We are the site technology group of a building contractor. Before painting, our crews sweep concrete and plaster dust from whole floors by hand, and we want a self-driving vacuum cleaning robot that we run and repair ourselves.

1. Twenty robots a year, at no more than 5 million yen each to build. Moulds, dies and patterns made for it: 300,000 yen in all.
2. Clean at least 500 m² an hour at 0.3 m/s. Dry dust, with crumbs up to 10 mm.
3. Hold 25 litres or 30 kg of dust. Nobody lifts more than 25 kg to empty it. Filtering to dust class M.
4. Pass a 900 mm doorway, turn round in a corridor of 1.4 m, and stay under 1,100 mm long and 1,350 mm high. At most 380 kg when empty, for our hoists.
5. Drive over wavy slabs, lips of 10 mm on level floor and ramps of 1 in 8, and hold still on the ramp without power.
6. Run 3.5 hours on a charge at a mean draw of 1,400 W. The battery system is 51.2 V, as on our other machines. Recharge within 8 hours from a 100 V, 15 A site socket. In a power cut it must supply 900 W at 100 V.
7. Find its own way through mapped rooms, and stop before people, obstacles and open floor edges. Stop buttons within reach from the front and the back.
8. With a flat battery, two people must be able to push it away.
9. It travels by truck, with shocks up to 2 g.
10. The maker is a special-machinery firm with machining, sheet metal, welding, grinding, coating and electrical assembly. It buys castings, forgings, mouldings, gears, springs, rubber goods, printed parts and circuit boards from regular suppliers.

# The design

**What the floor asks of the wheels**

I take 330 kg for the empty robot and 30 kg of dust, so 360 kg or 3,530 N. A ramp of 1 in 8 pulls back with 438 N. Rolling resistance at 2.5% adds about 90 N. The robot must also spin on the spot, because a corridor of 1.4 m leaves no room for an arc.

Two driven wheels in the middle, steered by their speed difference, do that with two motors. The corners need wheels that roll sideways. A 254 mm castor with 60 mm of trail swings through a circle of about 370 mm, and two abreast would fill most of the width. Omni wheels of 254 mm need no swing, so I take four.

Six wheels on a rigid frame fail at the foot of the ramp. With 315 mm from the drive axle to each omni axle, the middle wheels hang 315 × 0.125 / 2 = 20 mm off the floor. So the drive wheel and front omni wheel on each side share a rocking beam, pivoted 105 mm ahead of the drive axle. It rocks 6.5° each way, which gives the drive wheel 24 mm against the line of the omni wheels. The pivot sits a third of the way forward, so the drive wheel takes two thirds of the beam's load. That is about half the robot's weight if its centre lies over the drive axle.

Each drive wheel needs 526 N / 2 × 0.133 m = 35 N m on the ramp. On a 10 mm lip the axle must climb over a point 51 mm ahead of it: 1,765 N × 0.051 m / 2 = 45 N m each. A 200 W motor at 3,000 rpm gives 0.64 N m, and through 100:1 with some loss about 50 N m. Top speed is 30 rpm, or 0.42 m/s. The spring-applied brake of 1 N m becomes 100 N m at the wheel, well above the ramp's pull. A hand lever on the back opens both brakes by cable and has no latch, so they close when it is let go.

The reducer should not carry the wheel. Each drive wheel has its own 25 mm axle in two 6205 bearings, 43 mm apart. The tyre's middle lies 50 mm outside the outer one, which therefore sees about 1.9 kN, or 3.8 kN at 2 g, against a static rating near 7.8 kN.

Both beams rock on one 25 mm cross shaft. The wheels stand 68 mm outside the hangers, so each side bends the shaft with 1,324 N × 0.068 m = 90 N m. That is 59 MPa, and twice that at 2 g; its C45 yields at about 300. One through shaft lets the two sides' moments balance each other.

The frame is welded from 40 × 40 × 5 mm steel tube. At 2 g the waist rail carries 2,650 N from the pivot over a span of 786 mm, which gives about 75 MPa in S235.

**Getting the dust in**

A brush would throw up the fine dust that we want gone before painting, so I use suction alone. The nozzle trails behind all the wheels; their tracks lie outside it and are left to the next lane. It is 620 mm wide: 0.62 × 0.3 × 3,600 = 670 m² an hour before overlaps and turns.

Its roof is a stainless plate 14 mm above the floor, and two rubber skirts are its walls. The rear skirt wipes. The front one stands 1 mm clear and has gates 14 mm high and at least 16 mm wide for the crumbs. The channel widens toward its two outlets as it gathers air.

The nozzle rides on rollers, and an open hook lets it float upward. A 500 N actuator lifts it by 38 mm at the outlets. At the foot of a ramp the tail dips by 217 × 0.125 = 27 mm, so the lifted nozzle still clears.

**Two columns behind two doors**

One bin with 30 kg of dust breaks the lifting limit before its own weight counts. So there are two complete vacuum columns side by side, each with hose, bin, filter and blower. A bin weighs about 5.5 kg and carries 150 N of dust, so it comes to about 21 kg. Inside it is 246 mm wide and 301 mm deep, which is 14.3 litres.

Each blower moves 1.5 m³/min free. Over 0.53 m² of pleats that is 170 m³/h per m², where class M allows 200. The inlet is tangential, and a shroud keeps the whirling grit off the pleats. A solenoid raps the cartridge while the blowers pause.

A bin must seal against 20 kPa, yet slide out by hand. It stands on a tray that two cams lift by 7.9 mm against a foam gasket. The cams stop just past their top, so the load keeps them shut.

**Panels without tooling**

Moulded covers would use up the tooling money at once. At twenty a year the skin is flat 5052 sheet, laser-cut, 2 mm thick, with doors and deck at 3 mm. Only the deck is folded. Stiffness comes from the tube frame and from flanged steel frames behind the panels. Rollers and cams are turned or cut from acetal for the same reason.

**Power, leads and stopping**

Two 51.2 V, 56 Ah batteries hold 5.7 kWh. They lie low and forward and slide out through the front. An inverter of 1,000 W feeds the outage socket. The electronics sit in a closed box under the hood, with filtered air drawn through. Leads drop through a slot of 420 × 24 mm behind the batteries, and those to the motors have slack for the rocking beams.

Motors, brakes, omni wheels, blowers, cartridges, lidar, cameras and most controls are bought; one input and output board is our own. Stop buttons sit on the deck and on the cabinet's back. They cut drive torque and brake current through a two-channel safety relay. Edge sensors look at the floor at least 240 mm ahead of the front wheels' contact.

**Building and mending it**

The frame comes first, then the beams and their shaft, the rear plate, nozzle, belly guard and side plates, then wheels and batteries. The vacuum unit drops in from above as one assembly. Cabinet panels, control box, hoses and hood close it. Bins and filters come out through the side doors, and blowers through the roof.

**Check against the brief**

- Cost: not costed; parts and hours must be added up against 5 million yen before release, and the rear skirt's form against 300,000. Flat laser-cut panels, turned plastics and bought drives serve it, and no piece needs a mould or casting pattern; the rear skirt is set over a simple form.
- Area: 670 m² an hour on straight lanes leaves a quarter for overlaps and turns; to be tested.
- Crumbs: the gates pass 10 mm. A 10 mm concrete crumb falls at 18 to 24 m/s, depending on its shape. In a 38 mm hose free flow would give only 22 m/s and leave the rounder crumbs behind, so the hoses have a bore of 28 mm and the pipes at their ends 25 mm. Free flow then makes 40.6 m/s in the hose. I take the blower's curve as a straight line from there to no flow at 20 kPa, so 30 m/s leaves 20 × (1 - 30 / 40.6) = 5.2 kPa for all losses. With entry, bends and exit I reckon 1.3 × 0.54 kPa in the hose and 2.6 × 0.85 kPa in the pipes, 2.9 kPa together, which leaves 2.3 kPa for nozzle, filter and silencer. Only a loss of 8.2 kPa in all would slow the air to 24 m/s. Met by calculation, but still my main doubt: the blower's true curve and the lifting are to be tested. This costs some air at the nozzle, where each column draws about 1.1 m³/min.
- Dust: the bins hold 28.6 litres to the brim, so 25 litres end 38 mm below it; whether the whirling air leaves dust lying that high is to be tested. 30 kg fill 20 litres at 1.5 kg a litre: met. Lifting: about 21 kg with 15 kg of dust in each bin; nothing weighs the bins, so whether they fill evenly is to be tested. Brimful of concrete grit at 1.5 kg a litre, one would weigh 14.3 × 1.5 + 5.5 = 27 kg: not met. Each column needs a device that stops the robot and both blowers before its bin reaches 25 kg; how to gauge a clamped bin is to be worked out.
- Class M: the cartridge's loading is met; the whole machine is to be tested.
- Size: 790 wide, 994 long (about 1,004 with the nozzle lifted), 1,206 high over the screw heads, within 900, 1,100 and 1,350; met. The turning circle over the wall rollers is at most 1,245 mm; met.
- Mass: 330 kg of the 380 allowed; met.
- Wavy slabs: the beams give 24 mm, where the ramp's foot asks for 20; to be tested.
- Ramp and lip: the torques of motor and brake suffice. Each wheel needs 35 and 45 N m, and its motor gives 50 steadily and 100 briefly; holding on the ramp takes 29 of the brake's 100. With half the weight on the drive wheels, the ramp needs friction of about 0.3 at the tyres and the lip more; to be tested on dust. Uphill, weight shifts to the rear omni wheels, so the centre of mass and the friction it asks for must be worked out before release.
- Run time: 5,734 Wh / 1,400 W = 4.1 hours, so 3.5 hours use 85% of the charge; met by calculation, until the batteries have lost 14% of their capacity and must be changed.
- Recharge: 5.7 kWh at about 1 kW takes some 6 hours of the 8, from a socket that gives 1.5 kW; met. Outage supply: 1,000 W for the 900 asked; met.
- Navigation: to be tested. Stopping: I estimate 75 mm from full speed and 100 mm down a ramp; to be tested.
- Stop buttons: one 0.8 m up and 0.5 m behind the robot's front, one 1.0 m up on its back; met. Pushing by hand: the release is there, the effort is to be tested.
- Truck shocks: shaft, bearings and rail hold a vertical shock of 2 g by calculation; shocks along and across it, and how it is lashed, are still to be worked out, and the whole robot is to be tested.

Some weak spots stay open. A strip of 85 mm along walls stays unswept; I have yet to ask the buyer whether the crews may sweep it by hand, or else it needs a side nozzle. The nozzle pitches but cannot roll with the floor; the gap this leaves under its rear skirt on a wavy slab must be calculated, and may call for a joint in its arms. Grit that the front skirt pushes along between its gates is picked up at the lane's end: the robot lifts the nozzle, drives on by 16 mm, the channel's least width, and sets it down over the grit; to be tested.

The model that follows still has no limit on a bin's weight. I won't release it for building until that is put right.

design.py (build123d, millimetres) builds the pieces and their assembly, and ends with product, the parts list, where each made piece names the folder of its shop programs. Its other words: bodies: what moves as one, the first standing still; joins: how the copies of a body hold; joints: a tree, each at 0 in the pose drawn; stops: copies that meet at the end of a range; couples: gears, screws, belts and cables; followers: pushed along until they touch; rolls: how it runs on the floor; cables: drawn only; order: each copy with the way it comes from, and how far; show: about six seconds of the product at work; along: threaded on before the wire is fixed; slings: cloth or cord fast to two bodies; bends: pressed aside as the other moves; carries: the load of its use; yearly: how many are made in a year; spec: the ratings, loads, sizes and flows of such a product; drives: what moves each axis; unit: two parts of one bought reducer or screw. Part 1 of 5:

FILE: design.py
"""A self-driving vacuum cleaner for building sites. The front faces -y, +x is the robot's left, the drive axle lies at y = 0."""

from math import acos, asin, atan, ceil, cos, degrees, radians, sin, sqrt, tan

from build123d import *


SIDES = (1, -1)  # left, right
UP, DOWN, FORE, AFT, LEFT, RIGHT = (0, 0, 1), (0, 0, -1), (0, -1, 0), (0, 1, 0), (1, 0, 0), (-1, 0, 0)
CLEAR = {3: 3.4, 4: 4.5, 5: 5.5, 6: 6.6, 8: 9}  # ISO 273 clearance holes
WIDE = {4: 5, 5: 6.6}  # holes that take up the scatter of welded and folded frames
CLINCH_HOLE, GROMMET_HOLE, PLUG_HOLE = 5.4, 22, 9
PITCH = {3: 0.5, 4: 0.7, 5: 0.8, 6: 1, 8: 1.25, 10: 1.5}

# Skin
SKIN, DOOR_T = 2, 3
BODY_HALF, FRONT, REAR, HEM, SEAM = 300, -440, 430, 75, 500
HOOD_HALF, HOOD_NOSE, HOOD_LEAN, DECK, DECK_T = 305, -446, 15, 808, 3
CAB_HALF, CAB_FRONT, CAB_REAR, HEIGHT = 375, 135, 460, 1204
CAB_MID = (CAB_FRONT + CAB_REAR) / 2
END_SCREW_Z, SIDE_SCREW_Z, WAIST_SCREW_Y = (120, 440, 466), (110, 285, 480), (-82, 255)
HOOD_SCREW_X, HOOD_SCREW_UP = 280, (22, 272, 298)  # up the slope
HOOD_SIDE_SCREWS = [(-387, 525), (-137, 525), (113, 525), (-325, 783), (-106, 783), (113, 783)]
DECK_SCREW_Y = (-330, -180, -30, 110)
HANDLE_Z, HANDLE_SPAN, HANDLE_OUT, HANDLE_D, HANDLE_BEND = 395, 100, 32, 10, 12
CAB_SCREW_X, HINGE_Z, HINGE_SCREW_GAP = 347, (708, 924, 1140), 40
CAB_SCREW_Z = [530] + [z + k * HINGE_SCREW_GAP / 2 for z in HINGE_Z for k in (-1, 1)]
HOLDER_Z, BRACE_SCREWS = 881, [(0, 1123), (-55, 1148), (55, 1148)]
ROOF_SCREW_Y = (-120, 0, 120)  # from the cabinet's middle
HINGE_PIN, HINGE_LEAF_Y, HINGE_L, LEAF_T, DOOR_SWING = (377, 131), 152, 60, 4, 110
LATCH_Y, LATCH_Z, LATCH_D, WING_L = 418, 899, 16, 64
VENT_D, VENT_PITCH, VENT_COUNT, VENT_MID = 4.5, 20, (13, 15), (295, 664)

# Welded frame of square tube
TUBE, TUBE_WALL, TUBE_R, ACCESS_D = 40, 5, 7.5, 11
POST_X, POST_Y = BODY_HALF - SKIN - TUBE / 2, (FRONT + SKIN + TUBE / 2, REAR - SKIN - TUBE / 2)
TRAY_T, PAN_T, PAN_R, FRAME_T, FRAME_R, FRAME_LEG = 4, 5, 6, 4, 4, 40
FRAME_FOOT, FRAME_TOP = 80, SEAM - TRAY_T
SILL_Z, WAIST_Z, TOP_Z = FRAME_FOOT + TUBE / 2, 285, FRAME_TOP - TUBE / 2
RAIL_MID, RAIL_L, CROSS_L = sum(POST_Y) / 2, POST_Y[1] - POST_Y[0] - TUBE, 2 * POST_X - TUBE
TOP_HOLE_Y = [RAIL_MID + s * v for s in (-1, 1) for v in (85, 205, 355)]
HOOD_FOOT_Y, FLOOR_SCREW_Y = [y for y in TOP_HOLE_Y if y < CAB_FRONT], [y for y in TOP_HOLE_Y if y > CAB_FRONT]
CROSS_HOLE_X, MID_RAIL_Y, BELLY_RAIL_Y, BELLY_HALF, BELLY_SCREW_X = 150, 134, 170, 240, (-220, -75, 75, 220)
MOTOR_NOTCH_X, MOTOR_NOTCH_HALF = 90, 40  # in both edges of the belly guard, where a gearmotor dips as its beam rocks
PAN_FLOOR, PAN_HALF, PAN_SCREW_Y = 204, 255, (-350, -150, 100, 340)
CAB_FOOT_Y = (-120, -40, 40, 120)

# Wheels
WHEEL_BASE, OMNI_R, OMNI_X, OMNI_CAP_D = 315, 127, 352, 150
TYRE_R, TYRE_W, HUB_D, HUB_W, HUB_X, DISC_T, DISC_SCREW_R = 133, 56, 190, 54, 338, 3, 85
ROLLER_PAIRS, BIG_ROLLER, SMALL_ROLLER, ROLLER_PIN = 12, (25, 17), (19, 11), 6  # radius and half length
OMNI_CAP_OUT, OMNI_SCREW_R = 18, 62

# Rocking beams and axles
PLATE, BEAM_X, BEAM_TOP, ROCK = 10, 272, 227, 6.5  # a drive wheel rises or drops 24, enough for a ramp of 1 in 7
PIVOT_Y, PIVOT_Z, PIVOT_D, HANGER_X, BUFFER_SPAN, BUFFER, HORN = -105, 130, 25, 288, 80, (25, 30), (118, 150)
FLANGE_D, FLANGE_BOLT_R, STUB_D, SLEEVE_D, SLEEVE_X, SLEEVE_L, BUSH_OD, BUSH_FLANGE = 75, 29, 25, 40, 195, 90, 30, 3
HOUSING_D, HOUSING_FLANGE, HOUSING_L, MOTOR_BOLT_R, SPIGOT = 70, (116, 12), 72, 48, 4
HOUSING_X = BEAM_X - HOUSING_FLANGE[1]
DRIVE_BEARING, OMNI_BEARING, SEAL = (25, 52, 15), (20, 47, 14), (32, 45, 7)  # 6205 and 6204, sealed, with C3 play for their fits; DIN 3760
DRIVE_BEARING_X, OMNI_BEARING_X = (HOUSING_X + SPIGOT + 0.2, 307), (324, 348)
AXLE_X, AXLE_L, AXLE_TAIL, HUB_BORE_L = 228, 149, 20, 40
SLIP, GRIP, BUSH_GRIP = 0.03, 0.02, 0.04  # the play of a pilot, and the interference of a bearing ring and of a bush
END_WASHER_T, HUB_WASHER_D, STUB_WASHER_D = 6, 34, 26
HUB_KEY, MOTOR_KEY = (8, 7, 28, 4, 129), (6, 6, 25, 3.5, 17)  # DIN 6885: width, height, length, depth, middle along the axle
STUB_THREAD, AXLE_THREAD, DISC_THREAD, HUB_KEYWAY = 18, 20, 9, 3.3  # depths
RATIO, REDUCER_L, MOTOR_L, BRAKE_L, ENCODER_L, MOTOR_D = 100, 85, 75, 35, 22, 78
COLLARS = {25: (40, 16, 8, 10), 16: (28, 12, 6, 8)}  # DIN 705 A: outside, width, thread and length of the set screw
BRAKE_PIN, BRAKE_ARM, BRAKE_SWING = (40, -REDUCER_L - MOTOR_L - 19.5), 30, 10
RELEASE_AT, RELEASE_PIN, RELEASE_ARM, RELEASE_SWING, RELEASE_PLUG = (0, 780), 22, 10, 32, -14  # the lever on the cabinet's back that opens both brakes while it is held
RELEASE_BOLTS, BOWDEN_X, BOWDEN_BEND, BOWDEN_SLOT_Y = [(u, v) for u in (-18, 18) for v in (-17, 66)], 6, 55, 230
BRAKE_SOCKET = (46, -REDUCER_L - MOTOR_L - 7)

# Trailing nozzle and its lift
LIFT_Y, LIFT_Z, LIFT_D, BAR_Y, BRACE_Y, BAR_D, ARM_X, ARM_T, ARM_BUSH_OD = 235, 105, 16, 350, 272, 20, 212, 6, 22
LIFT_STROKE, LIFT_FLOAT = 16, 4  # up, and down from where the hook meets the bar
NOZZLE_FRONT, NOZZLE_HALF, NOZZLE_LIP, NOZZLE_T = 483, 310, 14, 10
NOZZLE_NARROW, NOZZLE_WIDE, NOZZLE_BEND = 16, 46, 100
NOZZLE_TOP, SPIGOT_X = NOZZLE_LIP + NOZZLE_T, NOZZLE_HALF / 2
TAPER = degrees(atan((NOZZLE_WIDE - NOZZLE_NARROW) / SPIGOT_X))
GATES, GATE_W, MIDDLE_GATE_W, FRONT_LIP_GAP = 8, 16, 32, 1
SKIRT_T, SKIRT_TOP, SKIRT_PRESS, SKIRT_WEAR = 3, 30, 0.5, 4  # slots let the rear skirt down as it wears
STRIP_T, STRIP_H, STRIP_Z, STRIP_THREAD, FRONT_SCREW_U, REAR_SCREW_U = 2, 12, NOZZLE_LIP + NOZZLE_T / 2, 8.5, (60, 132), (40, 120)  # u: from an outlet
GAUGE_Y, GAUGE_D, GAUGE_W, GAUGE_FLANK, SHOULDER_D, ROLLER_BORE = 440, 60, 30, 11, 10, 10.2
GUIDE_X, GUIDE_Y, GUIDE_Z, GUIDE_D, GUIDE_H = 360, 491, 74, 24, 40  # the wall rollers at the nozzle's ends
ROLLER_BAR_Y, ROLLER_BAR_W, ROLLER_BAR_KNEE = 464, 22, 250
PIPE_D, PIPE_WALL, SPIGOT_TOP, HOSE_Y, HOSE_D, HOSE_KNEES, HOSE_BEND = 28, 1.5, 54, 505, 36, (130, 330), 120  # the hose's bore is the pipes' outside
CUFF_D, CUFF_ON_PIPE, CUFF_ON_HOSE = 42, 22, 18
HOOK_SCREW_Z, ACTUATOR_BOLTS = (157, 171), [(x, y) for x in (-30, 30) for y in (-55, 20)]

# Two vacuum columns, one behind each door
COLUMN_X, DRUM_D, DRUM_T, RIM_D, RIM_T = 190, 250, 2, 270, 3
SHELL_FOOT, SHELF, SHELF_T, SHELF_HALF_W, SHELF_RIM = 850, 1040, 3, 143, 38
INLET_Z, INLET_OFFSET, INLET_L, INLET_MITRE, ELBOW_R, ELBOW_LEG = (SHELL_FOOT + SHELF) / 2, 100, 59, 56, 57, 25
INLET_X, INLET_Y, ELBOW_FOOT = COLUMN_X - INLET_OFFSET, HOSE_Y - ELBOW_R - ELBOW_LEG, INLET_Z - ELBOW_R - ELBOW_LEG
FILTER_D, FILTER_H, FILTER_BORE, PLEATS, PLEAT_DEPTH = 140, 160, 68, 66, 30  # 0.53 m2, which bears 170 m3/h a m2; class M allows 200
FILTER_NECK, FILTER_FLANGE, FILTER_CAP, FILTER_GASKET, FILTER_GASKET_BORE, FILTER_GAP = (130, 7), (204, 3), 8, 10, 96, 7
SHROUD_D, SHROUD_T, SHROUD_H, SPIDER_T, SPIDER_HUB, SPIDER_ARM = 166, 1, 152, 2, 40, 12  # the inlet's jet passes outside the shroud, and the air rises inside it at 4.7 m/s
FILTER_FOOT = SHELF - FILTER_GAP - FILTER_H
SHROUD_FOOT = FILTER_FOOT - 2.5 - SPIDER_T  # under the squeezed sealing washer
MOUNT, MOUNT_STUD_L, BLOWER_LUG_R, BLOWER_GAP, OUTLET, SILENCER_X, SILENCER_NECK, SILENCER_D = (25, 20), 12, 88, 8, (50, 37), -80, 48, 64
SHELF_SCREW_Y, SHELF_SCREW_Z, SWITCH_AT, SHAKER_AT, SHAKER_H, SHAKER_STROKE = (-110, 0, 110), 1064, (88, 52), (0, -93), 45, 5
NOSE_D, NOSE_L = 12, 10  # the M12 x 1 noses of shakers and antennas
CAB_FANS = [(135, 1125), (-245, 1125)]

# Bins, each on a tray that two cams lift until the rim presses the gasket
RUNNER, RUNNER_X, RUNNER_SCREW_Y, GUIDE_PIN = (20, 292, 30), 60, 75, (10, 70)
LEVER_Z, LEVER_D, LEVER_X, LEVER_L, LEVER_BEND, KNOB_D = 520, 10, 150, 80, 15, 25
BIN_CAM_D, BIN_CAM_T, BIN_CAM_THROW, BIN_CAM_LOBE, BIN_CAM_PIN = 28, 12, 4, 80, 3  # the lobe's angle from the lever
BIN_CAM_X, LEVER_TAIL = RUNNER_X + (RUNNER[0] + BIN_CAM_T) / 2 + 0.5, 88
LEVER_DIP = degrees(asin((LEVER_Z - SEAM - FRAME_T - KNOB_D / 2) / LEVER_L))  # at each end of its swing the knob lies on the door frame
LEVER_SWING = 180 + 2 * LEVER_DIP
BIN_TRAY_Z = LEVER_Z + BIN_CAM_D / 2 + BIN_CAM_THROW * sin(radians(BIN_CAM_LOBE - LEVER_DIP))  # shut, the cams stand 12 degrees past their top
BIN_TRAY_T, BIN_TRAY_EDGE, BIN_TRAY_LIP, BIN_DROP = 3, 112, (18, 12), BIN_TRAY_Z - SEAM - RUNNER[2]
TRAY_GUIDE, TRAY_GUIDE_SCREW, PIN_HOLE = (220, 20, 25), 90, 10.6
TRAY_GUIDE_Y, BACK_GUIDE_X = (DRUM_D + TRAY_GUIDE[1]) / 2 + 1, -(DRUM_D + TRAY_GUIDE[1]) / 2
BIN_H, BIN_FOOT, BIN_GASKET = 304, BIN_TRAY_Z + BIN_TRAY_T, 8
BIN_TOP, BIN_SILL = BIN_FOOT + BIN_H, (45, BIN_FOOT - BIN_DROP - 0.5)
BIN_HANDLE_Z, BIN_HANDLE_OUT = 680, 50
BAIL_Z, BAIL_D, BAIL_HALF, BAIL_REACH, BAIL_GRIP = BIN_TOP - 25, 5, 138.5, 150, (22, 100)
BAIL_DROOP = degrees(acos((DRUM_D + BAIL_GRIP[0]) / 2 / BAIL_REACH))  # its grip lies on the drum

# Sensors on the deck and the front
LIDAR_Y, LIDAR_Z, LIDAR_D, LIDAR_H, LIDAR_BAND, LIDAR_DOWEL_X = -238, 943, 103, 72, (19, 57), 44.45
SEAT_T, SEAT_D, SEAT_L, MAST_D, MAST_BORE, MAST_FOOT, MAST_BOLT_R = 10, 42, 61, 30, 24, (64, 6), 25
LIDAR_PLUG_Z, LIDAR_LEAD_Y = 10, -160
BEACON_Y, BEACON_D, BEACON_BASE, BEACON_H = -105, 68, 45, 122
CAMERA, CAMERA_TILT, CAMERA_SCREW_X, CAMERA_LEAD_X = (124, 29, 26), 35, 47.5, 50
FRONT_CAMERA, SIDE_CAMERA = (198, -330), (240, -75)
BRACKET_T, BRACKET_W, BRACKET_HEAD, BRACKET_KNEE, BRACKET_FOOT = 3, 76, 112, 48, (25, 24)
DECK_STOP, REAR_STOP_Z, RESET_X, STOP_D = (240, 30), 1000, 60, 22
REAR_BUTTONS = [(k * RESET_X, REAR_STOP_Z) for k in (0, 1, -1)]  # second stop button, reset and override
DECK_ANTENNA, REAR_ANTENNA = (-110, -20), (-110, 1170)
RANGE_X, RANGE_Z, RANGE_SIZE, RANGE_SCREWS, RANGE_LEAD = 176, 107, (50, 50, 22), [(-19, -7), (19, -7)], 19
SIDE_SENSOR = (0, 547)  # on each side of the hood
REAR_SENSOR_Z, FLOOR_SENSOR, FLOOR_BEAM, FLOOR_SENSOR_BOLTS, FLOOR_PLUG = 150, (50, 22, 14), 17, [(-18, 0), (12, 0)], (-3, 0)
FLOOR_SENSOR_Y, FRONT_FLOOR_SENSORS = -362, [(205, 38), (100, 18)]  # x and outward angle; with a fifth in the middle they see the floor every 180 from track to track, 245 and more ahead of the wheels
FLOOR_SENSOR_Z, REAR_FLOOR_SENSOR = 420, (228, 17)  # they see the two tracks 250 behind the wheels
SENSOR_HUB, SENSOR_HUB_AT = (60, 120, 30, 15), (0, -240)  # on the belly guard

# Supply and controls
BATTERY, BATTERY_AT, BATTERY_FOOT, POLE_OUT = (232, 410, 220), (119, -163), (22, 4), 17
POLES = {"plus": (40, 190, 22), "minus": (-40, 160, 22), "CAN in": (-40, 130, 12), "CAN out": (40, 130, 12)}  # x, height and diameter of the angled plugs on a battery's front
BATTERY_BOLTS, KEEPER_T = [(x, -BATTERY[1] / 2 - BATTERY_FOOT[0] / 2) for x in (-80, 0, 80)], 5
KEEPER_Y = BATTERY_AT[1] + BATTERY[1] / 2 + BATTERY_FOOT[0] + 1
KEEPER_BOLTS = [(x, KEEPER_Y + 7) for x in (-210, -70, 70, 210)]
POWER_UNIT, POWER_UNIT_AT, RESISTOR, RESISTOR_Y = (150, 196, 100), (160, 268), (60, 130, 30, 1), 200
PORTS_AT, PORT_D, PORT_SCREW_X = [(160, 415), (160, 345), (-160, 415)], 44, 32  # socket, isolator and charging inlet
PANEL_AT, PANEL_FLANGE, PANEL_BODY, PANEL_BOLTS = (0, 380), 130, (94, 110, 45), [(u, v) for u in (-56, 56) for v in (-45, 45)]
PANEL_PLUGS = {"left plus": (-33, 39), "drives": (-11, 39), "blowers": (11, 39), "right plus": (33, 39), "left minus": (-33, 13), "inverter": (-11, 13), "converter": (11, 13), "right minus": (33, 13),
               "to isolator": (-33, -13), "from isolator": (-33, -39), "charger": (33, -39)}  # as seen from behind
PAN_EARTH, PLATE_EARTH = (-60, 365), (-160, 345)
FAN, FAN_BORE, FAN_Y, FAN_Z, MAT_T, FAN_BOLTS = (120, 25), 114, -190, 595, 10, [(u, v) for u in (-52.5, 52.5) for v in (-52.5, 52.5)]
HOOD_INTAKE = (FAN_Y, 640)  # on the right side
BOX_HALF, BOX_FRONT, BOX_REAR, BOX_H, BOX_T, BOX_MOUNTS = 230, -365, -10, 170, 2, [(x, y) for x in (-205, 205) for y in (-345, -32)]
BOX_FOOT = SEAM + MOUNT[1]
BOX_FLOOR, LID_SCREW_Y, LID_SCREW_Z = BOX_FOOT + BOX_T, (-270, -105), BOX_FOOT + BOX_H - 12
EAR, EAR_T, PLUG_H = 12, 3, 8
UNITS = {  # middle x of each copy, middle y; width, length, height; sockets across the top
    "Converter": ((-194,), -115, 54, 100, 50, 8),
    "Motor driver": ((137, -137), -115, 50, 100, 55, 5),
    "Brake chopper": ((-88,), -115, 40, 100, 45, 4),
    "Contactor": ((6, -42), -115, 44, 100, 55, 5),
    "Safety relay": ((70,), -100, 70, 130, 60, 17),
    "Blower controller": ((194,), -115, 54, 100, 50, 5),
    "Computer": ((-130,), -255, 180, 115, 60, 12),
    "Router": ((-5,), -255, 50, 115, 35, 5),
    "Lidar interface": ((47,), -255, 40, 80, 30, 3),
    "Inertial sensor": ((84,), -255, 24, 40, 20, 1),
}
BOARD_AT, BOARD, BOARD_R, BOARD_HOLES, STANDOFF_H = (162, -258), (120, 130, 1.6), 3, [(x, y) for x in (-55, 55) for y in (-60, 60)], 10
BOARD_PLUGS = {"supply": (-34, 56), "lift": (2, 56), "shaker": (36, 56), "beacon": (36, -56), "switch": (10, -56), "bus": (-30, -56)}
LANE_PITCH, LANE_Z, LANE_D, ENTRY_X = 30, (615, 640, 665), 11, 105
SLOT, SLOT_Y = (420, 24), 96  # the cable shaft behind the batteries
SHELF_SLOT, SHELF_SLOT_Y, LID_GAP, LID_PLAY = (120, 24), 190, 2, 1


# Sketches and features that many pieces share

def ring_of(r, count, start=0):
    return [(r * cos(radians(start + 360 * k / count)), r * sin(radians(start + 360 * k / count))) for k in range(count)]


def around(middle, points):
    return [(middle[0] + u, middle[1] + v) for u, v in points]


def circles(points, d, plane=Plane.XY):
    with BuildSketch(plane) as sketch:
        with Locations(*points):
            Circle(d / 2)
    return sketch.sketch


def holes(points, d, plane=Plane.XY, depth=30):
    """Holes square to the plane, reaching depth to either side of it."""
    extrude(circles(points, d, plane), depth, both=True, mode=Mode.SUBTRACT)


def outline(corners, radius=0, plane=Plane.XY):
    with BuildSketch(plane) as sketch:
        with BuildLine():
            if radius:
                FilletPolyline(*corners, radius=radius, close=True)
            else:
                Polyline(*corners, close=True)
        make_face()
    return sketch.sketch


def panel(u0, u1, v0, v1, radius=0, plane=Plane.XY):
    return outline([(u0, v0), (u1, v0), (u1, v1), (u0, v1)], radius, plane)


def slot(middle, length, width, angle=0, plane=Plane.XY):
    with BuildSketch(plane) as sketch:
        with Locations(middle):
            SlotOverall(length, width, rotation=angle)
    return sketch.sketch


def raise_by(sketch, height, mode=Mode.ADD):
    extrude(sketch, height, dir=UP, mode=mode)


def window(sketch):
    extrude(sketch, 30, both=True, mode=Mode.SUBTRACT)


def block(x0, x1, y0, y1, z0, z1, radius=0, mode=Mode.ADD):
    raise_by(panel(x0, x1, y0, y1, radius, Plane.XY.offset(z0)), z1 - z0, mode)


def boss(d, z0, z1, points=((0, 0),), mode=Mode.ADD):
    raise_by(circles(points, d, Plane.XY.offset(z0)), z1 - z0, mode)


def half_section(profile):
    """The half section of a round piece, from (diameter, z) corners; a third number chamfers that corner."""
    corners, points = [Vector(p[0] / 2, p[1]) for p in profile], []
    for k, (corner, given) in enumerate(zip(corners, profile)):
        beside = (corners[k - 1], corners[(k + 1) % len(corners)])
        points += [corner + (other - corner).normalized() * given[2] for other in beside] if len(given) > 2 else [corner]
    return outline(points, plane=Plane.XZ)


def blind_thread(d, mouth, depth):
    """Corners of a tapped hole that goes down from z = mouth: thread, core and the drill's point."""
    core, floor = d - PITCH[d], mouth - depth - 3 * PITCH[d]
    return [(d, mouth), (d, mouth - depth), (core, mouth - depth), (core, floor), (0, floor - 0.3 * core)]


def bent_strip(middle, t, r, plane=Plane.YZ):
    """The section of a strip t thick along the corners of its middle line, bent to the inner radius r, or to a list of radii."""
    line = [Vector(*p) for p in middle]
    ways = [(b - a).normalized() for a, b in zip(line, line[1:])]
    pairs = list(zip([ways[0], *ways], [*ways, ways[-1]]))
    shifts = [Vector(-a.Y - b.Y, a.X + b.X) * (t / 2 / (1 + a.dot(b))) for a, b in pairs]
    with BuildSketch(plane) as sketch:
        with BuildLine():
            Polyline(*[p + s for p, s in zip(line, shifts)], *[p - s for p, s in zip(line[::-1], shifts[::-1])], close=True)
        make_face()
        for point, shift, (a, b), inner in zip(line[1:-1], shifts[1:], pairs[1:], r if isinstance(r, list) else [r] * len(line)):
            inward = shift if a.cross(b).Z > 0 else -shift
            fillet(sketch.vertices().sort_by_distance(point + inward)[0], inner)
            fillet(sketch.vertices().sort_by_distance(point - inward)[0], inner + t)
    return sketch.sketch


def flange(a, b, leg, t, r, angle=90, inset=2):
    """A flange on the edge a to b of a sheet that lies on z = 0, left of that edge; the bend starts at the edge, and a negative angle folds down."""
    a, b = Vector(*a), Vector(*b)
    along, turn = (b - a).normalized(), radians(angle)
    knee = (r + t / 2) * tan(abs(turn) / 2)
    middle = [(-0.5, t / 2), (knee, t / 2), (knee + (leg - t / 2) * cos(turn), t / 2 + (leg - t / 2) * sin(turn))]
    extrude(bent_strip(middle, t, r, Plane(a + along * inset, along.cross(Vector(UP)), -along)), (b - a).length - 2 * inset, dir=along)


def tube_section():
    with BuildSketch(Plane.XY) as sketch:
        RectangleRounded(TUBE, TUBE, TUBE_R)
        RectangleRounded(TUBE - 2 * TUBE_WALL, TUBE - 2 * TUBE_WALL, TUBE_R - TUBE_WALL, mode=Mode.SUBTRACT)
    return sketch.sketch


def wall_holes(points, d, way):
    """Holes through the wall of a frame tube that faces that way, at points on the tube's axis."""
    for point in points:
        holes([(0, 0)], d, Plane(Vector(point) + Vector(way) * TUBE / 2, z_dir=way), TUBE_WALL + 1)


def hexagon(across_flats, z):
    with BuildSketch(Plane.XY.offset(z)) as sketch:
        RegularPolygon(across_flats / 2, 6, major_radius=False)
    return sketch.sketch


def slope_y(z, inside=0):
    """Where the hood's leaning front lies at height z, that far under its outer face."""
    return HOOD_NOSE + (z - SEAM) * tan(radians(HOOD_LEAN)) + inside / cos(radians(HOOD_LEAN))


def on_axle(side, x, y, z):
    """A place on an axle, its z pointing outward on that side."""
    return Location((side * x, y, z), (0, 90 * side, 0))


def side_plate(side, x, t):
    """The place of a plate that is drawn in (y, z), with its inner face x from the middle."""
    return Location(Plane.YZ.offset(x if side > 0 else -x - t))


def end_plate(y):
    """The place of a plate that is drawn in (x, z), with its rear face at y."""
    return Location(Plane.XZ.offset(-y))


def plan(places, points=((0, 0),)):
    """Points of several places, as seen from above."""
    return [tuple((place * Pos(*p)).position)[:2] for place in places for p in points]


def elevation(places, points=((0, 0),)):
    """Points of several places, as seen from the front."""
    return [tuple((place * Pos(*p)).position)[::2] for place in places for p in points]


def floor_sensor_at(x, angle, rear=False):
    """Its x points where it looks, along the sheet that carries it."""
    out, on = sin(radians(angle)), -cos(radians(angle))
    return Location(Plane((x, REAR, FLOOR_SENSOR_Z), (out, 0, on), AFT) if rear else Plane((x, FLOOR_SENSOR_Y, FRAME_FOOT - TRAY_T), (out, on, 0), DOWN))


def ear_bolts(length):
    return [(0, s * (length + EAR) / 2) for s in SIDES]


FLIP = Rot(180, 0, 0)
SLOPE = Plane((0, HOOD_NOSE, SEAM), LEFT, (0, -cos(radians(HOOD_LEAN)), sin(radians(HOOD_LEAN))))
FLANGE_BOLTS, MOTOR_BOLTS = ring_of(FLANGE_BOLT_R, 4, 45), ring_of(MOTOR_BOLT_R, 4, 45)
BEAM_SEATS = [((-WHEEL_BASE, OMNI_R), STUB_D, FLANGE_BOLTS), ((PIVOT_Y, PIVOT_Z), SLEEVE_D, FLANGE_BOLTS), ((0, TYRE_R), HOUSING_D, MOTOR_BOLTS)]
CAMERA_BRACKETS = [Pos(s * FRONT_CAMERA[0], FRONT_CAMERA[1], DECK) for s in SIDES] + [Pos(s * SIDE_CAMERA[0], SIDE_CAMERA[1], DECK) * Rot(0, 0, 90 * s) for s in SIDES]
CAMERA_SEAT = Pos(0, BRACKET_T / 2, BRACKET_KNEE) * Rot(90 + CAMERA_TILT, 0, 0) * Pos(0, 26, BRACKET_T / 2)
BRACKET_BOLTS, CAMERA_GROMMET = [(s * BRACKET_FOOT[0], BRACKET_FOOT[1]) for s in SIDES], (40, 56)
MAST_BOLTS, BEACON_BOLTS = around((0, LIDAR_Y), ring_of(MAST_BOLT_R, 4, 45)), [(s * 22, BEACON_Y) for s in SIDES]
DECK_NUTS = MAST_BOLTS + plan(CAMERA_BRACKETS, BRACKET_BOLTS)
PORT_BOLTS = [p for middle in PORTS_AT for p in around(middle, [(s * PORT_SCREW_X, 0) for s in SIDES])] + around(PANEL_AT, PANEL_BOLTS)
GUARD_SENSORS = [floor_sensor_at(s * x, s * angle) for x, angle in FRONT_FLOOR_SENSORS for s in SIDES] + [floor_sensor_at(0, 0)]
PLATE_SENSORS = [floor_sensor_at(*(s * v for v in REAR_FLOOR_SENSOR), rear=True) for s in SIDES]
RELEASE = Location(Plane((RELEASE_AT[0], CAB_REAR, RELEASE_AT[1]), RIGHT, AFT))
REAR_NUTS = PORT_BOLTS + around((0, REAR_SENSOR_Z), RANGE_SCREWS) + elevation(PLATE_SENSORS, FLOOR_SENSOR_BOLTS)
DECK_LEADS = plan(CAMERA_BRACKETS, [CAMERA_GROMMET]) + [(0, LIDAR_LEAD_Y)]
BATTERIES = [Pos(s * BATTERY_AT[0], BATTERY_AT[1], PAN_FLOOR) for s in SIDES]
COLUMNS = [Pos(s * COLUMN_X, CAB_MID, 0) * Rot(0, 0, 90 - 90 * s) for s in SIDES]
BLOWER_SEATS, BLOWER_LUGS = [Pos(s * COLUMN_X, CAB_MID, SHELF + SHELF_T) * Rot(0, 0, -90) for s in SIDES], ring_of(BLOWER_LUG_R, 3, 90)
SILENCERS = [seat * Pos(SILENCER_X, OUTLET[0], BLOWER_GAP + OUTLET[1]) * Rot(0, -90, 0) for seat in BLOWER_SEATS]
CAB_FAN_BOLTS = [p for middle in CAB_FANS for p in around(middle, FAN_BOLTS)]
RESISTOR_PLACE = Pos(0, RESISTOR_Y, PAN_FLOOR) * Rot(0, 0, 90)
RESISTOR_BOLTS, SENSOR_HUB_BOLTS = plan([RESISTOR_PLACE], ear_bolts(RESISTOR[1])), around(SENSOR_HUB_AT, ear_bolts(SENSOR_HUB[1]))
POWER_BOLTS = [(u, s * (POWER_UNIT[1] + EAR) / 2) for u in (-55, 55) for s in SIDES]
UNIT_PLACES = {name: [Pos(x, u[1], BOX_FLOOR) for x in u[0]] for name, u in UNITS.items()}
UNIT_BOLTS = [p for name, places in UNIT_PLACES.items() for p in plan(places, ear_bolts(UNITS[name][3]))]
LANES = [(k - 2.5) * LANE_PITCH for k in range(6)]
ENTRY_Z, ENTRY_BOLTS, ENTRY_HALF = LANE_Z[1], [(-95, 0), (95, 0)], (85, LANE_Z[1] - LANE_Z[0] + 8)  # half the opening behind a frame
BELLY_SCREWS = [(x, y) for x in BELLY_SCREW_X for y in (POST_Y[0], BELLY_RAIL_Y)]
TRAY_SCREWS = [(s * CROSS_HOLE_X, y) for s in SIDES for y in (POST_Y[0], MID_RAIL_Y - 8)]
HINGE_SCREWS = [(HINGE_LEAF_Y, z + s * HINGE_SCREW_GAP / 2) for z in HINGE_Z for s in SIDES]
DOOR_GAP = 2 * LEAF_T + 2
WEB_X = CAB_HALF - DOOR_T - DOOR_GAP  # the outer face of the door frames
CAM_Z = WEB_X - FRAME_T - CAB_HALF  # the latch cam's face, from the door's outside
SIDE_NUTS = [(y, LID_SCREW_Z) for y in LID_SCREW_Y] + around((FAN_Y, FAN_Z), FAN_BOLTS)
BACK_NUTS = [p for s in SIDES for p in around((s * ENTRY_X, ENTRY_Z), ENTRY_BOLTS)]
RUNNER_BOLTS, GUIDE_PINS = ([(k * RUNNER_X, s * y) for k in (-1, 1) for s in SIDES] for y in (RUNNER_SCREW_Y, TRAY_GUIDE_Y))
TRAY_GUIDES = [Pos(0, s * TRAY_GUIDE_Y) for s in SIDES] + [Pos(BACK_GUIDE_X, 0) * Rot(0, 0, 90)]
TRAY_GUIDE_BOLTS = plan(TRAY_GUIDES, [(s * TRAY_GUIDE_SCREW, 0) for s in SIDES])
FRONT_SCREW_X = [s * SPIGOT_X + k * u for s in SIDES for k in SIDES for u in FRONT_SCREW_U]
FRONT_EDGE = [Pos(x, 0, STRIP_Z) * Rot(90, 0, 0) for x in FRONT_SCREW_X]  # the skirts' screws on the nozzle's edges
REAR_EDGE = [Pos(s * SPIGOT_X + k * u, NOZZLE_WIDE - u * tan(radians(TAPER)), STRIP_Z) * Rot(0, 0, 180 - k * TAPER) * Rot(90, 0, 0) for s in SIDES for k in SIDES for u in REAR_SCREW_U]


# The welded frame

def make_post():
    """A corner post; its -y face takes an end plate, and its +x face a side plate and a handle."""
    with BuildPart() as post:
        raise_by(tube_section(), FRAME_TOP - FRAME_FOOT)
        wall_holes([(0, 0, z - FRAME_FOOT) for z in END_SCREW_Z], 4, FORE)
        wall_holes([(0, 0, z - FRAME_FOOT) for z in SIDE_SCREW_Z], 4, LEFT)
        for d, way in ((CLEAR[5], LEFT), (ACCESS_D, RIGHT)):
            wall_holes([(0, 0, HANDLE_Z + s * HANDLE_SPAN / 2 - FRAME_FOOT) for s in SIDES], d, way)
    return post.part


def make_mirrored_post():
    with BuildPart() as post:
        add(make_post())
        mirror(about=Plane.YZ, mode=Mode.REPLACE)
    return post.part


def make_left_waist_rail():
    with BuildPart() as rail:
        extrude(Plane.XZ * tube_section(), RAIL_L / 2, both=True)
        wall_holes([(0, y - RAIL_MID, 0) for y in WAIST_SCREW_Y], 4, LEFT)
        wall_holes([(0, y - RAIL_MID, 0) for y in PAN_SCREW_Y], 5, UP)
        wall_holes([(0, PIVOT_Y + s * BUFFER_SPAN - RAIL_MID, 0) for s in SIDES], 6, DOWN)
    return rail.part


def make_right_waist_rail():
    with BuildPart() as rail:
        add(make_left_waist_rail())
        mirror(about=Plane.YZ, mode=Mode.REPLACE)
    return rail.part


def make_top_rail():
    with BuildPart() as rail:
        extrude(Plane.XZ * tube_section(), RAIL_L / 2, both=True)
        wall_holes([(0, y - RAIL_MID, 0) for y in TOP_HOLE_Y], 5, UP)
    return rail.part


def make_cross_rail():
    with BuildPart() as rail:
        extrude(Plane.YZ * tube_section(), CROSS_L / 2, both=True)
        wall_holes([(s * CROSS_HOLE_X, 0, 0) for s in SIDES], 5, UP)
    return rail.part


def make_middle_rail():
    """It carries the joint between the equipment tray and the cabinet's floor."""
    with BuildPart() as rail:
        extrude(Plane.YZ * tube_section(), CROSS_L / 2, both=True)
        wall_holes([(x, y - MID_RAIL_Y, 0) for x, y in TRAY_SCREWS if y > 0], 5, UP)
    return rail.part


def make_sill():
    with BuildPart() as rail:
        extrude(Plane.YZ * tube_section(), CROSS_L / 2, both=True)
        wall_holes([(0, 0, 0)], 4, FORE)
        wall_holes([(s * RANGE_X + u, 0, RANGE_Z + v - SILL_Z) for s in SIDES for u, v in RANGE_SCREWS], 4, FORE)
        wall_holes([(x, 0, 0) for x in BELLY_SCREW_X], 5, DOWN)
    return rail.part


def make_belly_rail():
    with BuildPart() as rail:
        extrude(Plane.YZ * tube_section(), BEAM_X, both=True)
        wall_holes([(x, 0, 0) for x in BELLY_SCREW_X], 5, DOWN)
    return rail.part


def make_pivot_hanger():
    top, foot = WAIST_Z - TUBE / 2 - PIVOT_Z, -30
    with BuildPart() as hanger:
        raise_by(outline([(-28, foot), (28, foot), (60, top), (-60, top)], 3), PLATE)
        holes([(0, 0)], PIVOT_D)
        holes([(0, PLATE / 2)], 6, Plane.XZ.offset(-foot), -foot)  # set screw
    return hanger.part


def make_rear_hanger():
    front, back, top = BELLY_RAIL_Y - TUBE / 2 - 8, POST_Y[1] - TUBE / 2, WAIST_Z - TUBE / 2
    with BuildPart() as hanger:
        raise_by(outline([(front, FRAME_FOOT), (back, FRAME_FOOT), (back, top), (front + 70, top), (front, 150)], 3), PLATE)
        holes([(WHEEL_BASE, OMNI_R)], STUB_D)
        holes(around((WHEEL_BASE, OMNI_R), FLANGE_BOLTS), 8)
        holes([(LIFT_Y, LIFT_Z)], LIFT_D)
        holes([(LIFT_Y, PLATE / 2)], 6, Plane.XZ.offset(-FRAME_FOOT), LIFT_Z - FRAME_FOOT)  # set screw
    return hanger.part


# Trays

def make_battery_pan():
    wall, low, high = PAN_HALF - PAN_T / 2, -PAN_T / 2, WAIST_Z + TUBE / 2 + PAN_T / 2 - PAN_FLOOR
    lip, half = BODY_HALF - SKIN - 4, RAIL_L / 2 - 6
    with BuildPart() as pan:
        extrude(bent_strip([(-lip, high), (-wall, high), (-wall, low), (wall, low), (wall, high), (lip, high)], PAN_T, PAN_R, Plane.XZ.offset(-RAIL_MID)), half, both=True)
        holes([(s * POST_X, y) for s in SIDES for y in PAN_SCREW_Y], WIDE[5], Plane.XY.offset(high))
        holes([*plan(BATTERIES, BATTERY_BOLTS), *KEEPER_BOLTS, PAN_EARTH], 5)
        holes([p for s in SIDES for p in around((s * POWER_UNIT_AT[0], POWER_UNIT_AT[1]), POWER_BOLTS)] + around((0, BAR_Y), ACTUATOR_BOLTS), 5)
        holes(RESISTOR_BOLTS, 4)
        window(slot((0, SLOT_Y), *SLOT))
        window(panel(-15, 15, BAR_Y - 60, BAR_Y + 20, 6))  # for the lift hook
    return pan.part


def make_battery_stop(lip=0):
    with BuildPart() as strip:
        raise_by(panel(-225, 225, KEEPER_Y - lip, KEEPER_Y + 14, 2), KEEPER_T)
        holes(KEEPER_BOLTS, CLEAR[5])
    return strip.part


def make_battery_keeper():
    """The batteries slide in from the front, and their rear feet go under it."""
    return make_battery_stop(BATTERY_FOOT[0] - 4)


def make_belly_guard():
    notch = [(BELLY_HALF, -MOTOR_NOTCH_HALF), (MOTOR_NOTCH_X, -MOTOR_NOTCH_HALF), (MOTOR_NOTCH_X, MOTOR_NOTCH_HALF), (BELLY_HALF, MOTOR_NOTCH_HALF)]
    edge = [(BELLY_HALF, POST_Y[0] - TUBE / 2), *notch, (BELLY_HALF, BELLY_RAIL_Y + TUBE / 2)]
    with BuildPart() as guard:
        raise_by(outline(edge + [(-x, y) for x, y in reversed(edge)], 8), TRAY_T)
        holes(BELLY_SCREWS, WIDE[5])
        holes(plan(GUARD_SENSORS, FLOOR_SENSOR_BOLTS) + SENSOR_HUB_BOLTS, 4)
        holes(plan(GUARD_SENSORS, [FLOOR_PLUG]), PLUG_HOLE)
    return guard.part


def make_equipment_tray():
    half = BODY_HALF - SKIN
    with BuildPart() as tray:
        raise_by(panel(-half, half, FRONT + SKIN, CAB_FRONT + 1, 4), TRAY_T)
        holes(TRAY_SCREWS + [(s * POST_X, y) for s in SIDES for y in HOOD_FOOT_Y], WIDE[5])
        holes(BOX_MOUNTS, CLEAR[6])
        window(slot((0, SLOT_Y), *SLOT))
    return tray.part


def make_cabinet_floor():
    half = CAB_HALF - SKIN - 1
    with BuildPart() as floor:
        raise_by(panel(-half, half, CAB_FRONT + SKIN, CAB_REAR - SKIN, 4), TRAY_T)
        holes([(s * POST_X, y) for s in SIDES for y in FLOOR_SCREW_Y] + [(s * CROSS_HOLE_X, POST_Y[1]) for s in SIDES], WIDE[5])
        holes(plan(COLUMNS, RUNNER_BOLTS), 5)
        holes([(s * CAB_SCREW_X, CAB_MID + v) for s in SIDES for v in CAB_FOOT_Y], 4)
        window(slot((0, BOWDEN_SLOT_Y), *SHELF_SLOT, 90))  # for the brakes' Bowden cables
    return floor.part


# The skin of the chassis

def make_front_plate():
    with BuildPart() as plate:
        raise_by(panel(-BODY_HALF, BODY_HALF, HEM, FRAME_TOP, 2), SKIN)
        holes([(s * POST_X, z) for s in SIDES for z in END_SCREW_Z] + [(0, SILL_Z)], WIDE[4])
        holes([p for s in SIDES for p in around((s * RANGE_X, RANGE_Z), RANGE_SCREWS)], CLEAR[4])
        holes([(s * RANGE_X, RANGE_Z + RANGE_LEAD) for s in SIDES], PLUG_HOLE)
    return plate.part


def make_rear_plate():
    with BuildPart() as plate:
        raise_by(panel(-BODY_HALF, BODY_HALF, HEM, FRAME_TOP, 2), SKIN)
        holes([(s * POST_X, z) for s in SIDES for z in END_SCREW_Z], WIDE[4])
        holes(PORTS_AT, PORT_D + 1)  # socket, isolator and charging inlet
        with BuildSketch():
            with Locations(PANEL_AT):
                RectangleRounded(PANEL_BODY[0] + 1, PANEL_BODY[1] + 1, 3)  # for the breaker panel
        extrude(amount=SKIN, mode=Mode.SUBTRACT)
        holes(REAR_NUTS, CLINCH_HOLE)
        holes([PLATE_EARTH], CLEAR[5])  # earth stud
        holes([(0, REAR_SENSOR_Z + RANGE_LEAD), *elevation(PLATE_SENSORS, [FLOOR_PLUG])], PLUG_HOLE)
        for s in SIDES:
            window(panel(s * (ARM_X - 12), s * (ARM_X + ARM_T + GAUGE_W + 9), 0, 130, 12))  # for the nozzle's arm and roller
    return plate.part


def make_side_plate():
    with BuildPart() as plate:
        raise_by(panel(FRONT + SKIN, REAR - SKIN, HEM, FRAME_TOP, 2), SKIN)
        holes([(y, z) for y in POST_Y for z in SIDE_SCREW_Z] + [(y, WAIST_Z) for y in WAIST_SCREW_Y], WIDE[4])
        holes([(y, HANDLE_Z + s * HANDLE_SPAN / 2) for y in POST_Y for s in SIDES], WIDE[5])
        window(slot((-WHEEL_BASE, OMNI_R), STUB_D + 57, STUB_D + 8, 90))  # the axles rock in slots, and stay 3 clear of their ends
        window(slot((0, TYRE_R), HOUSING_D + 30, HOUSING_D + 6, 90))
        holes([(WHEEL_BASE, OMNI_R)], STUB_D + 8)
    return plate.part


def make_handle(out=HANDLE_OUT, tapped=True):
    """A bow handle that stands on z = 0."""
    half = HANDLE_SPAN / 2
    with BuildPart() as handle:
        with BuildLine(Plane.YZ) as bow:
            FilletPolyline((-half, 0), (-half, out), (half, out), (half, 0), radius=HANDLE_BEND)
        sweep(circles([(0, -half)], HANDLE_D), bow.line)
        if tapped:
            holes([(0, -half), (0, half)], 5, depth=12)
    return handle.part


# The hood

def make_hood_front():
    with BuildPart() as plate:
        raise_by(panel(-HOOD_HALF, HOOD_HALF, 0, round((DECK - SEAM) / cos(radians(HOOD_LEAN))), 2), SKIN)
        holes([(s * HOOD_SCREW_X, v) for s in SIDES for v in HOOD_SCREW_UP] + [(0, HOOD_SCREW_UP[-1])], WIDE[4])
    return plate.part


def make_hood_side():
    back = CAB_FRONT - 0.5
    with BuildPart() as plate:
        raise_by(outline([(slope_y(SEAM, SKIN + 0.3), SEAM), (back, SEAM), (back, DECK), (slope_y(DECK, SKIN + 0.3), DECK)], 2), SKIN)
        holes(HOOD_SIDE_SCREWS + around(SIDE_SENSOR, RANGE_SCREWS), WIDE[4])
        holes(around(SIDE_SENSOR, [(0, RANGE_LEAD)]), PLUG_HOLE)
    return plate.part


def make_vented_hood_side():
    """The right side takes in the electronics' cooling air, through a mat that is changed from outside; the air leaves down the cable shaft"""
    with BuildPart() as plate:
        add(make_hood_side())
        holes([HOOD_INTAKE], FAN_BORE)
        holes(around(HOOD_INTAKE, FAN_BOLTS), CLEAR[4])
    return plate.part


def make_right_hood_frame():
    """A flanged web behind the hood's side"""
    bend, back, web_x = FRAME_T + FRAME_R, CAB_FRONT - 1, HOOD_HALF - SKIN
    low, high = SEAM + bend, DECK - DECK_T - bend
    corners = [(slope_y(low, SKIN + bend), low), (back, low), (back, high), (slope_y(high, SKIN + bend), high)]
    slope = Plane((HOOD_NOSE, SEAM, 0), (sin(radians(HOOD_LEAN)), cos(radians(HOOD_LEAN)), 0), (cos(radians(HOOD_LEAN)), -sin(radians(HOOD_LEAN)), 0))
    with BuildPart() as frame:
        raise_by(outline(corners), FRAME_T)
        for k, inset in ((0, 25), (2, 2), (3, 2)):
            flange(corners[k], corners[(k + 1) % 4], FRAME_LEG, FRAME_T, FRAME_R, inset=inset)
        window(outline([(slope_y(low + 45, 50), low + 45), (back - 45, low + 45), (back - 45, high - 42), (slope_y(high - 42, 50), high - 42)], 20))
        holes(HOOD_SIDE_SCREWS + around(SIDE_SENSOR, RANGE_SCREWS), 4)
        holes([(y, web_x - POST_X) for y in HOOD_FOOT_Y], WIDE[5], Plane.XZ.offset(-SEAM), bend)
        holes([(y, web_x - HOOD_SCREW_X) for y in DECK_SCREW_Y], 4, Plane.XZ.offset(DECK_T - DECK), bend)
        holes([(v, web_x - HOOD_SCREW_X) for v in HOOD_SCREW_UP], 4, slope, SKIN + bend)
    return frame.part


def make_left_hood_frame():
    with BuildPart() as frame:
        add(make_right_hood_frame())
        mirror(about=Plane.XY, mode=Mode.REPLACE)
    return frame.part


def make_deck():
    half, tab, relief, r = HOOD_HALF - SKIN - 0.3, 254, 4, DECK_T + 1
    nose, back = slope_y(DECK, SKIN + 0.3), CAB_FRONT - 1
    fold, rear_fold = slope_y(DECK, SKIN) + (r + DECK_T) * tan(radians(90 - HOOD_LEAN) / 2), back - r - DECK_T
    with BuildPart() as deck:
        raise_by(panel(-half, half, nose, back, 2), DECK_T)
        window(panel(-tab - relief, tab + relief, nose - 1, fold))
        window(panel(-tab - relief, tab + relief, rear_fold, back + 1))
        flange((-tab, fold), (tab, fold), 36, DECK_T, r, HOOD_LEAN - 90, 0)
        flange((tab, rear_fold), (-tab, rear_fold), 36, DECK_T, r, -90, 0)
        holes([(s * (tab + relief / 2), y) for s in SIDES for y in (fold + 1, rear_fold - 1)], relief)  # bend reliefs
        holes([(s * HOOD_SCREW_X, y) for s in SIDES for y in DECK_SCREW_Y], WIDE[4])
        holes(DECK_NUTS, CLINCH_HOLE)
        holes(BEACON_BOLTS, CLEAR[4])
        holes(DECK_LEADS, GROMMET_HOLE)  # wide enough for the plugs
        holes([(0, BEACON_Y), DECK_ANTENNA], NOSE_D + 0.3)
        holes([DECK_STOP], STOP_D + 0.3)  # IEC 60947-5-1
        holes([(0, HOOD_SCREW_UP[-1])], CLINCH_HOLE, Plane(SLOPE.origin - Vector(0, 0, DECK - DECK_T), SLOPE.x_dir, SLOPE.z_dir), 6)
    return deck.part


def make_lidar_mast():
    top, (foot_d, foot_t) = LIDAR_Z - SEAT_T - DECK, MAST_FOOT
    with BuildPart() as mast:
        revolve(half_section([(MAST_BORE, 0, 0.5), (foot_d, 0, 0.5), (foot_d, foot_t, 0.5), (MAST_D - 0.05, foot_t), (MAST_D - 0.05, top, 0.8), (MAST_BORE, top)]), Axis.Z)
        holes(ring_of(MAST_BOLT_R, 4, 45), CLEAR[4], depth=foot_t + 1)
    return mast.part


def make_lidar_seat():
    with BuildPart() as seat:
        revolve(half_section([(CLEAR[6], 0), (LIDAR_D + 1, 0, 0.5), (LIDAR_D + 1, -SEAT_T, 0.5), (SEAT_D, -SEAT_T), (SEAT_D, -SEAT_L, 1), (MAST_D, -SEAT_L, 0.8), (MAST_D, -SEAT_T), (CLEAR[6], -SEAT_T)]), Axis.Z)
        holes([(s * LIDAR_DOWEL_X, 0) for s in SIDES], 4)  # the lidar's dowels
        holes([(0, z - SEAT_L) for z in (12, 36)], 6, Plane.XZ.offset(-SEAT_D / 2), SEAT_D / 4)  # set screws
    return seat.part


def make_lidar():
    low, high = LIDAR_BAND
    with BuildPart() as lidar:
        revolve(half_section([(0, 0), (LIDAR_D, 0, 1), (LIDAR_D, low, 1), (94, low), (94, high), (LIDAR_D, high, 1), (LIDAR_D, LIDAR_H, 3), (0, LIDAR_H)]), Axis.Z)
        holes([(0, 0)], 6.35, depth=11)
        holes([(s * LIDAR_DOWEL_X, 0) for s in SIDES], 4.1, depth=6)
        extrude(circles([(0, LIDAR_PLUG_Z)], 12, Plane.XZ.offset(1 - LIDAR_D / 2)), PLUG_H + 1, dir=AFT)  # plug
    return lidar.part


def make_lidar_window():
    return make_ring(94, LIDAR_D - 2, LIDAR_BAND[1] - LIDAR_BAND[0])

def make_camera_bracket():
    tilt, middle, seat = radians(CAMERA_TILT), BRACKET_T / 2, Plane(CAMERA_SEAT)
    with BuildPart() as bracket:
        extrude(bent_strip([(BRACKET_FOOT[1] + 12, middle), (middle, middle), (middle, BRACKET_KNEE), (middle - 38 * sin(tilt), BRACKET_KNEE + 38 * cos(tilt))], BRACKET_T, BRACKET_T), BRACKET_HEAD / 2, both=True)
        for s in SIDES:
            extrude(panel(s * BRACKET_W / 2, s * BRACKET_HEAD, -120, -11, 3, seat), 80, both=True, mode=Mode.SUBTRACT)
        holes(BRACKET_BOLTS, CLEAR[4], depth=BRACKET_T + 1)
        holes([(s * CAMERA_SCREW_X, 0) for s in SIDES], CLEAR[4], seat, BRACKET_T + 1)  # behind the camera
    return bracket.part


def make_camera():
    length, height, depth = CAMERA
    with BuildPart() as camera:
        raise_by(slot((0, 0), length, height), depth)
        chamfer(camera.edges().group_by(Axis.Z)[0], 1.5)
        raise_by(slot((0, 0), length - 4, height - 4, plane=Plane.XY.offset(depth - 2)), 2, Mode.SUBTRACT)
        holes([(s * CAMERA_SCREW_X, 0) for s in SIDES], 4, depth=8)
        extrude(circles([(CAMERA_LEAD_X - 3, depth / 2)], 9, Plane.XZ.offset(height / 2 - 1)), 4)  # plug
    return camera.part


def make_camera_window():
    with BuildPart() as glass:
        raise_by(slot((0, 0), CAMERA[0] - 4, CAMERA[1] - 4), 2)
        holes([(x, 0) for x in (-47, -12, 12, 47)], 10, Plane.XY.offset(2), 0.6)
    return glass.part


def make_beacon():
    with BuildPart() as base:
        revolve(half_section([(0, 0), (BEACON_D + 4, 0), (BEACON_D + 4, 10), (BEACON_D, 14), (BEACON_D, BEACON_BASE, 1), (30, BEACON_BASE), (30, BEACON_BASE + 45, 3), (0, BEACON_BASE + 45)]), Axis.Z)
        holes([(x, 0) for x, _ in BEACON_BOLTS], 4, depth=10)
        boss(10, -PLUG_H, 0)  # plug
    return base.part


def make_beacon_lens():
    height = BEACON_H - BEACON_BASE
    with BuildPart() as lens:
        revolve(half_section([(BEACON_D - 7, 0), (BEACON_D - 2, 0), (BEACON_D - 6, height), (0, height), (0, height - 2.5), (BEACON_D - 11, height - 2.5)]), Axis.Z)
        fillet(lens.edges().filter_by(GeomType.CIRCLE).sort_by(Axis.Z)[-2], 9.5)
        fillet(lens.edges().filter_by(GeomType.CIRCLE).sort_by(Axis.Z)[-1], 12)
    return lens.part


def make_button(mushroom=True):
    head = [(18, 13), (30, 13, 1), (30, 22), (22, 26), (0, 27)] if mushroom else [(18, 8, 0.5), (0, 8)]
    with BuildPart() as button:
        revolve(half_section([(0, -32), (18, -32), (18, -16), (STOP_D, -16), (STOP_D, 0), (29, 0), (29, 6, 1), (18, 6), *head]), Axis.Z)
    return button.part


def make_key_switch():
    with BuildPart() as switch:
        add(make_button(mushroom=False))
        extrude(panel(-10, 10, 7, 30, 6, Plane.YZ), 1.5, both=True)
    return switch.part


def make_floor_sensor():
    """It lies on a sheet and looks along x, a little away from the sheet"""
    (length, width, height), beam = FLOOR_SENSOR, radians(FLOOR_BEAM)
    with BuildPart() as sensor:
        block(-length / 2, length / 2, -width / 2, width / 2, 0, height, 3)
        holes([(0, 0)], 9, Plane((length / 2, 0, height / 2), z_dir=(cos(beam), 0, sin(beam))), 3)  # window
        holes(FLOOR_SENSOR_BOLTS, CLEAR[4])
        boss(8, -PLUG_H, 0, [FLOOR_PLUG])
    return sensor.part


def make_antenna():
    """A flat puck"""
    with BuildPart() as antenna:
        revolve(half_section([(0, -NOSE_L), (NOSE_D, -NOSE_L), (NOSE_D, 0), (44, 0), (44, 8), (34, 15), (0, 15)]), Axis.Z)
    return antenna.part


def make_range_sensor():
    width, height, depth = RANGE_SIZE
    with BuildPart() as sensor:
        block(-width / 2, width / 2, -height / 2, height / 2, 0, depth, 7)
        chamfer(sensor.edges().group_by(Axis.Z)[-1], 1.5)
        holes([(0, 0)], 26, Plane.XY.offset(depth), 3)
        boss(14, depth - 3, depth - 1)
        holes(RANGE_SCREWS, CLEAR[4])
        holes(RANGE_SCREWS, 8, Plane.XY.offset(depth), 5)
        boss(8, -4, 0, [(0, RANGE_LEAD)])  # plug
    return sensor.part


# The cabinet

def entry_opening(u, v, plane=Plane.XY):
    return panel(u - ENTRY_HALF[0], u + ENTRY_HALF[0], v - ENTRY_HALF[1], v + ENTRY_HALF[1], 4, plane)


def make_cabinet_front():
    with BuildPart() as plate:
        raise_by(panel(-CAB_HALF, CAB_HALF, SEAM, HEIGHT - SKIN, 2), SKIN)
        holes([(s * CAB_SCREW_X, z) for s in SIDES for z in CAB_SCREW_Z] + BRACE_SCREWS + [(0, HOLDER_Z)], WIDE[4])
        window(entry_opening(0, ENTRY_Z))  # under the hood
        holes(around((0, ENTRY_Z), ENTRY_BOLTS), CLINCH_HOLE)
        for s in SIDES:
            for z in HINGE_Z:
                window(panel(s * (WEB_X - 1), s * (CAB_HALF + 5), z - HINGE_L / 2 - 1, z + HINGE_L / 2 + 1, 1))
    return plate.part
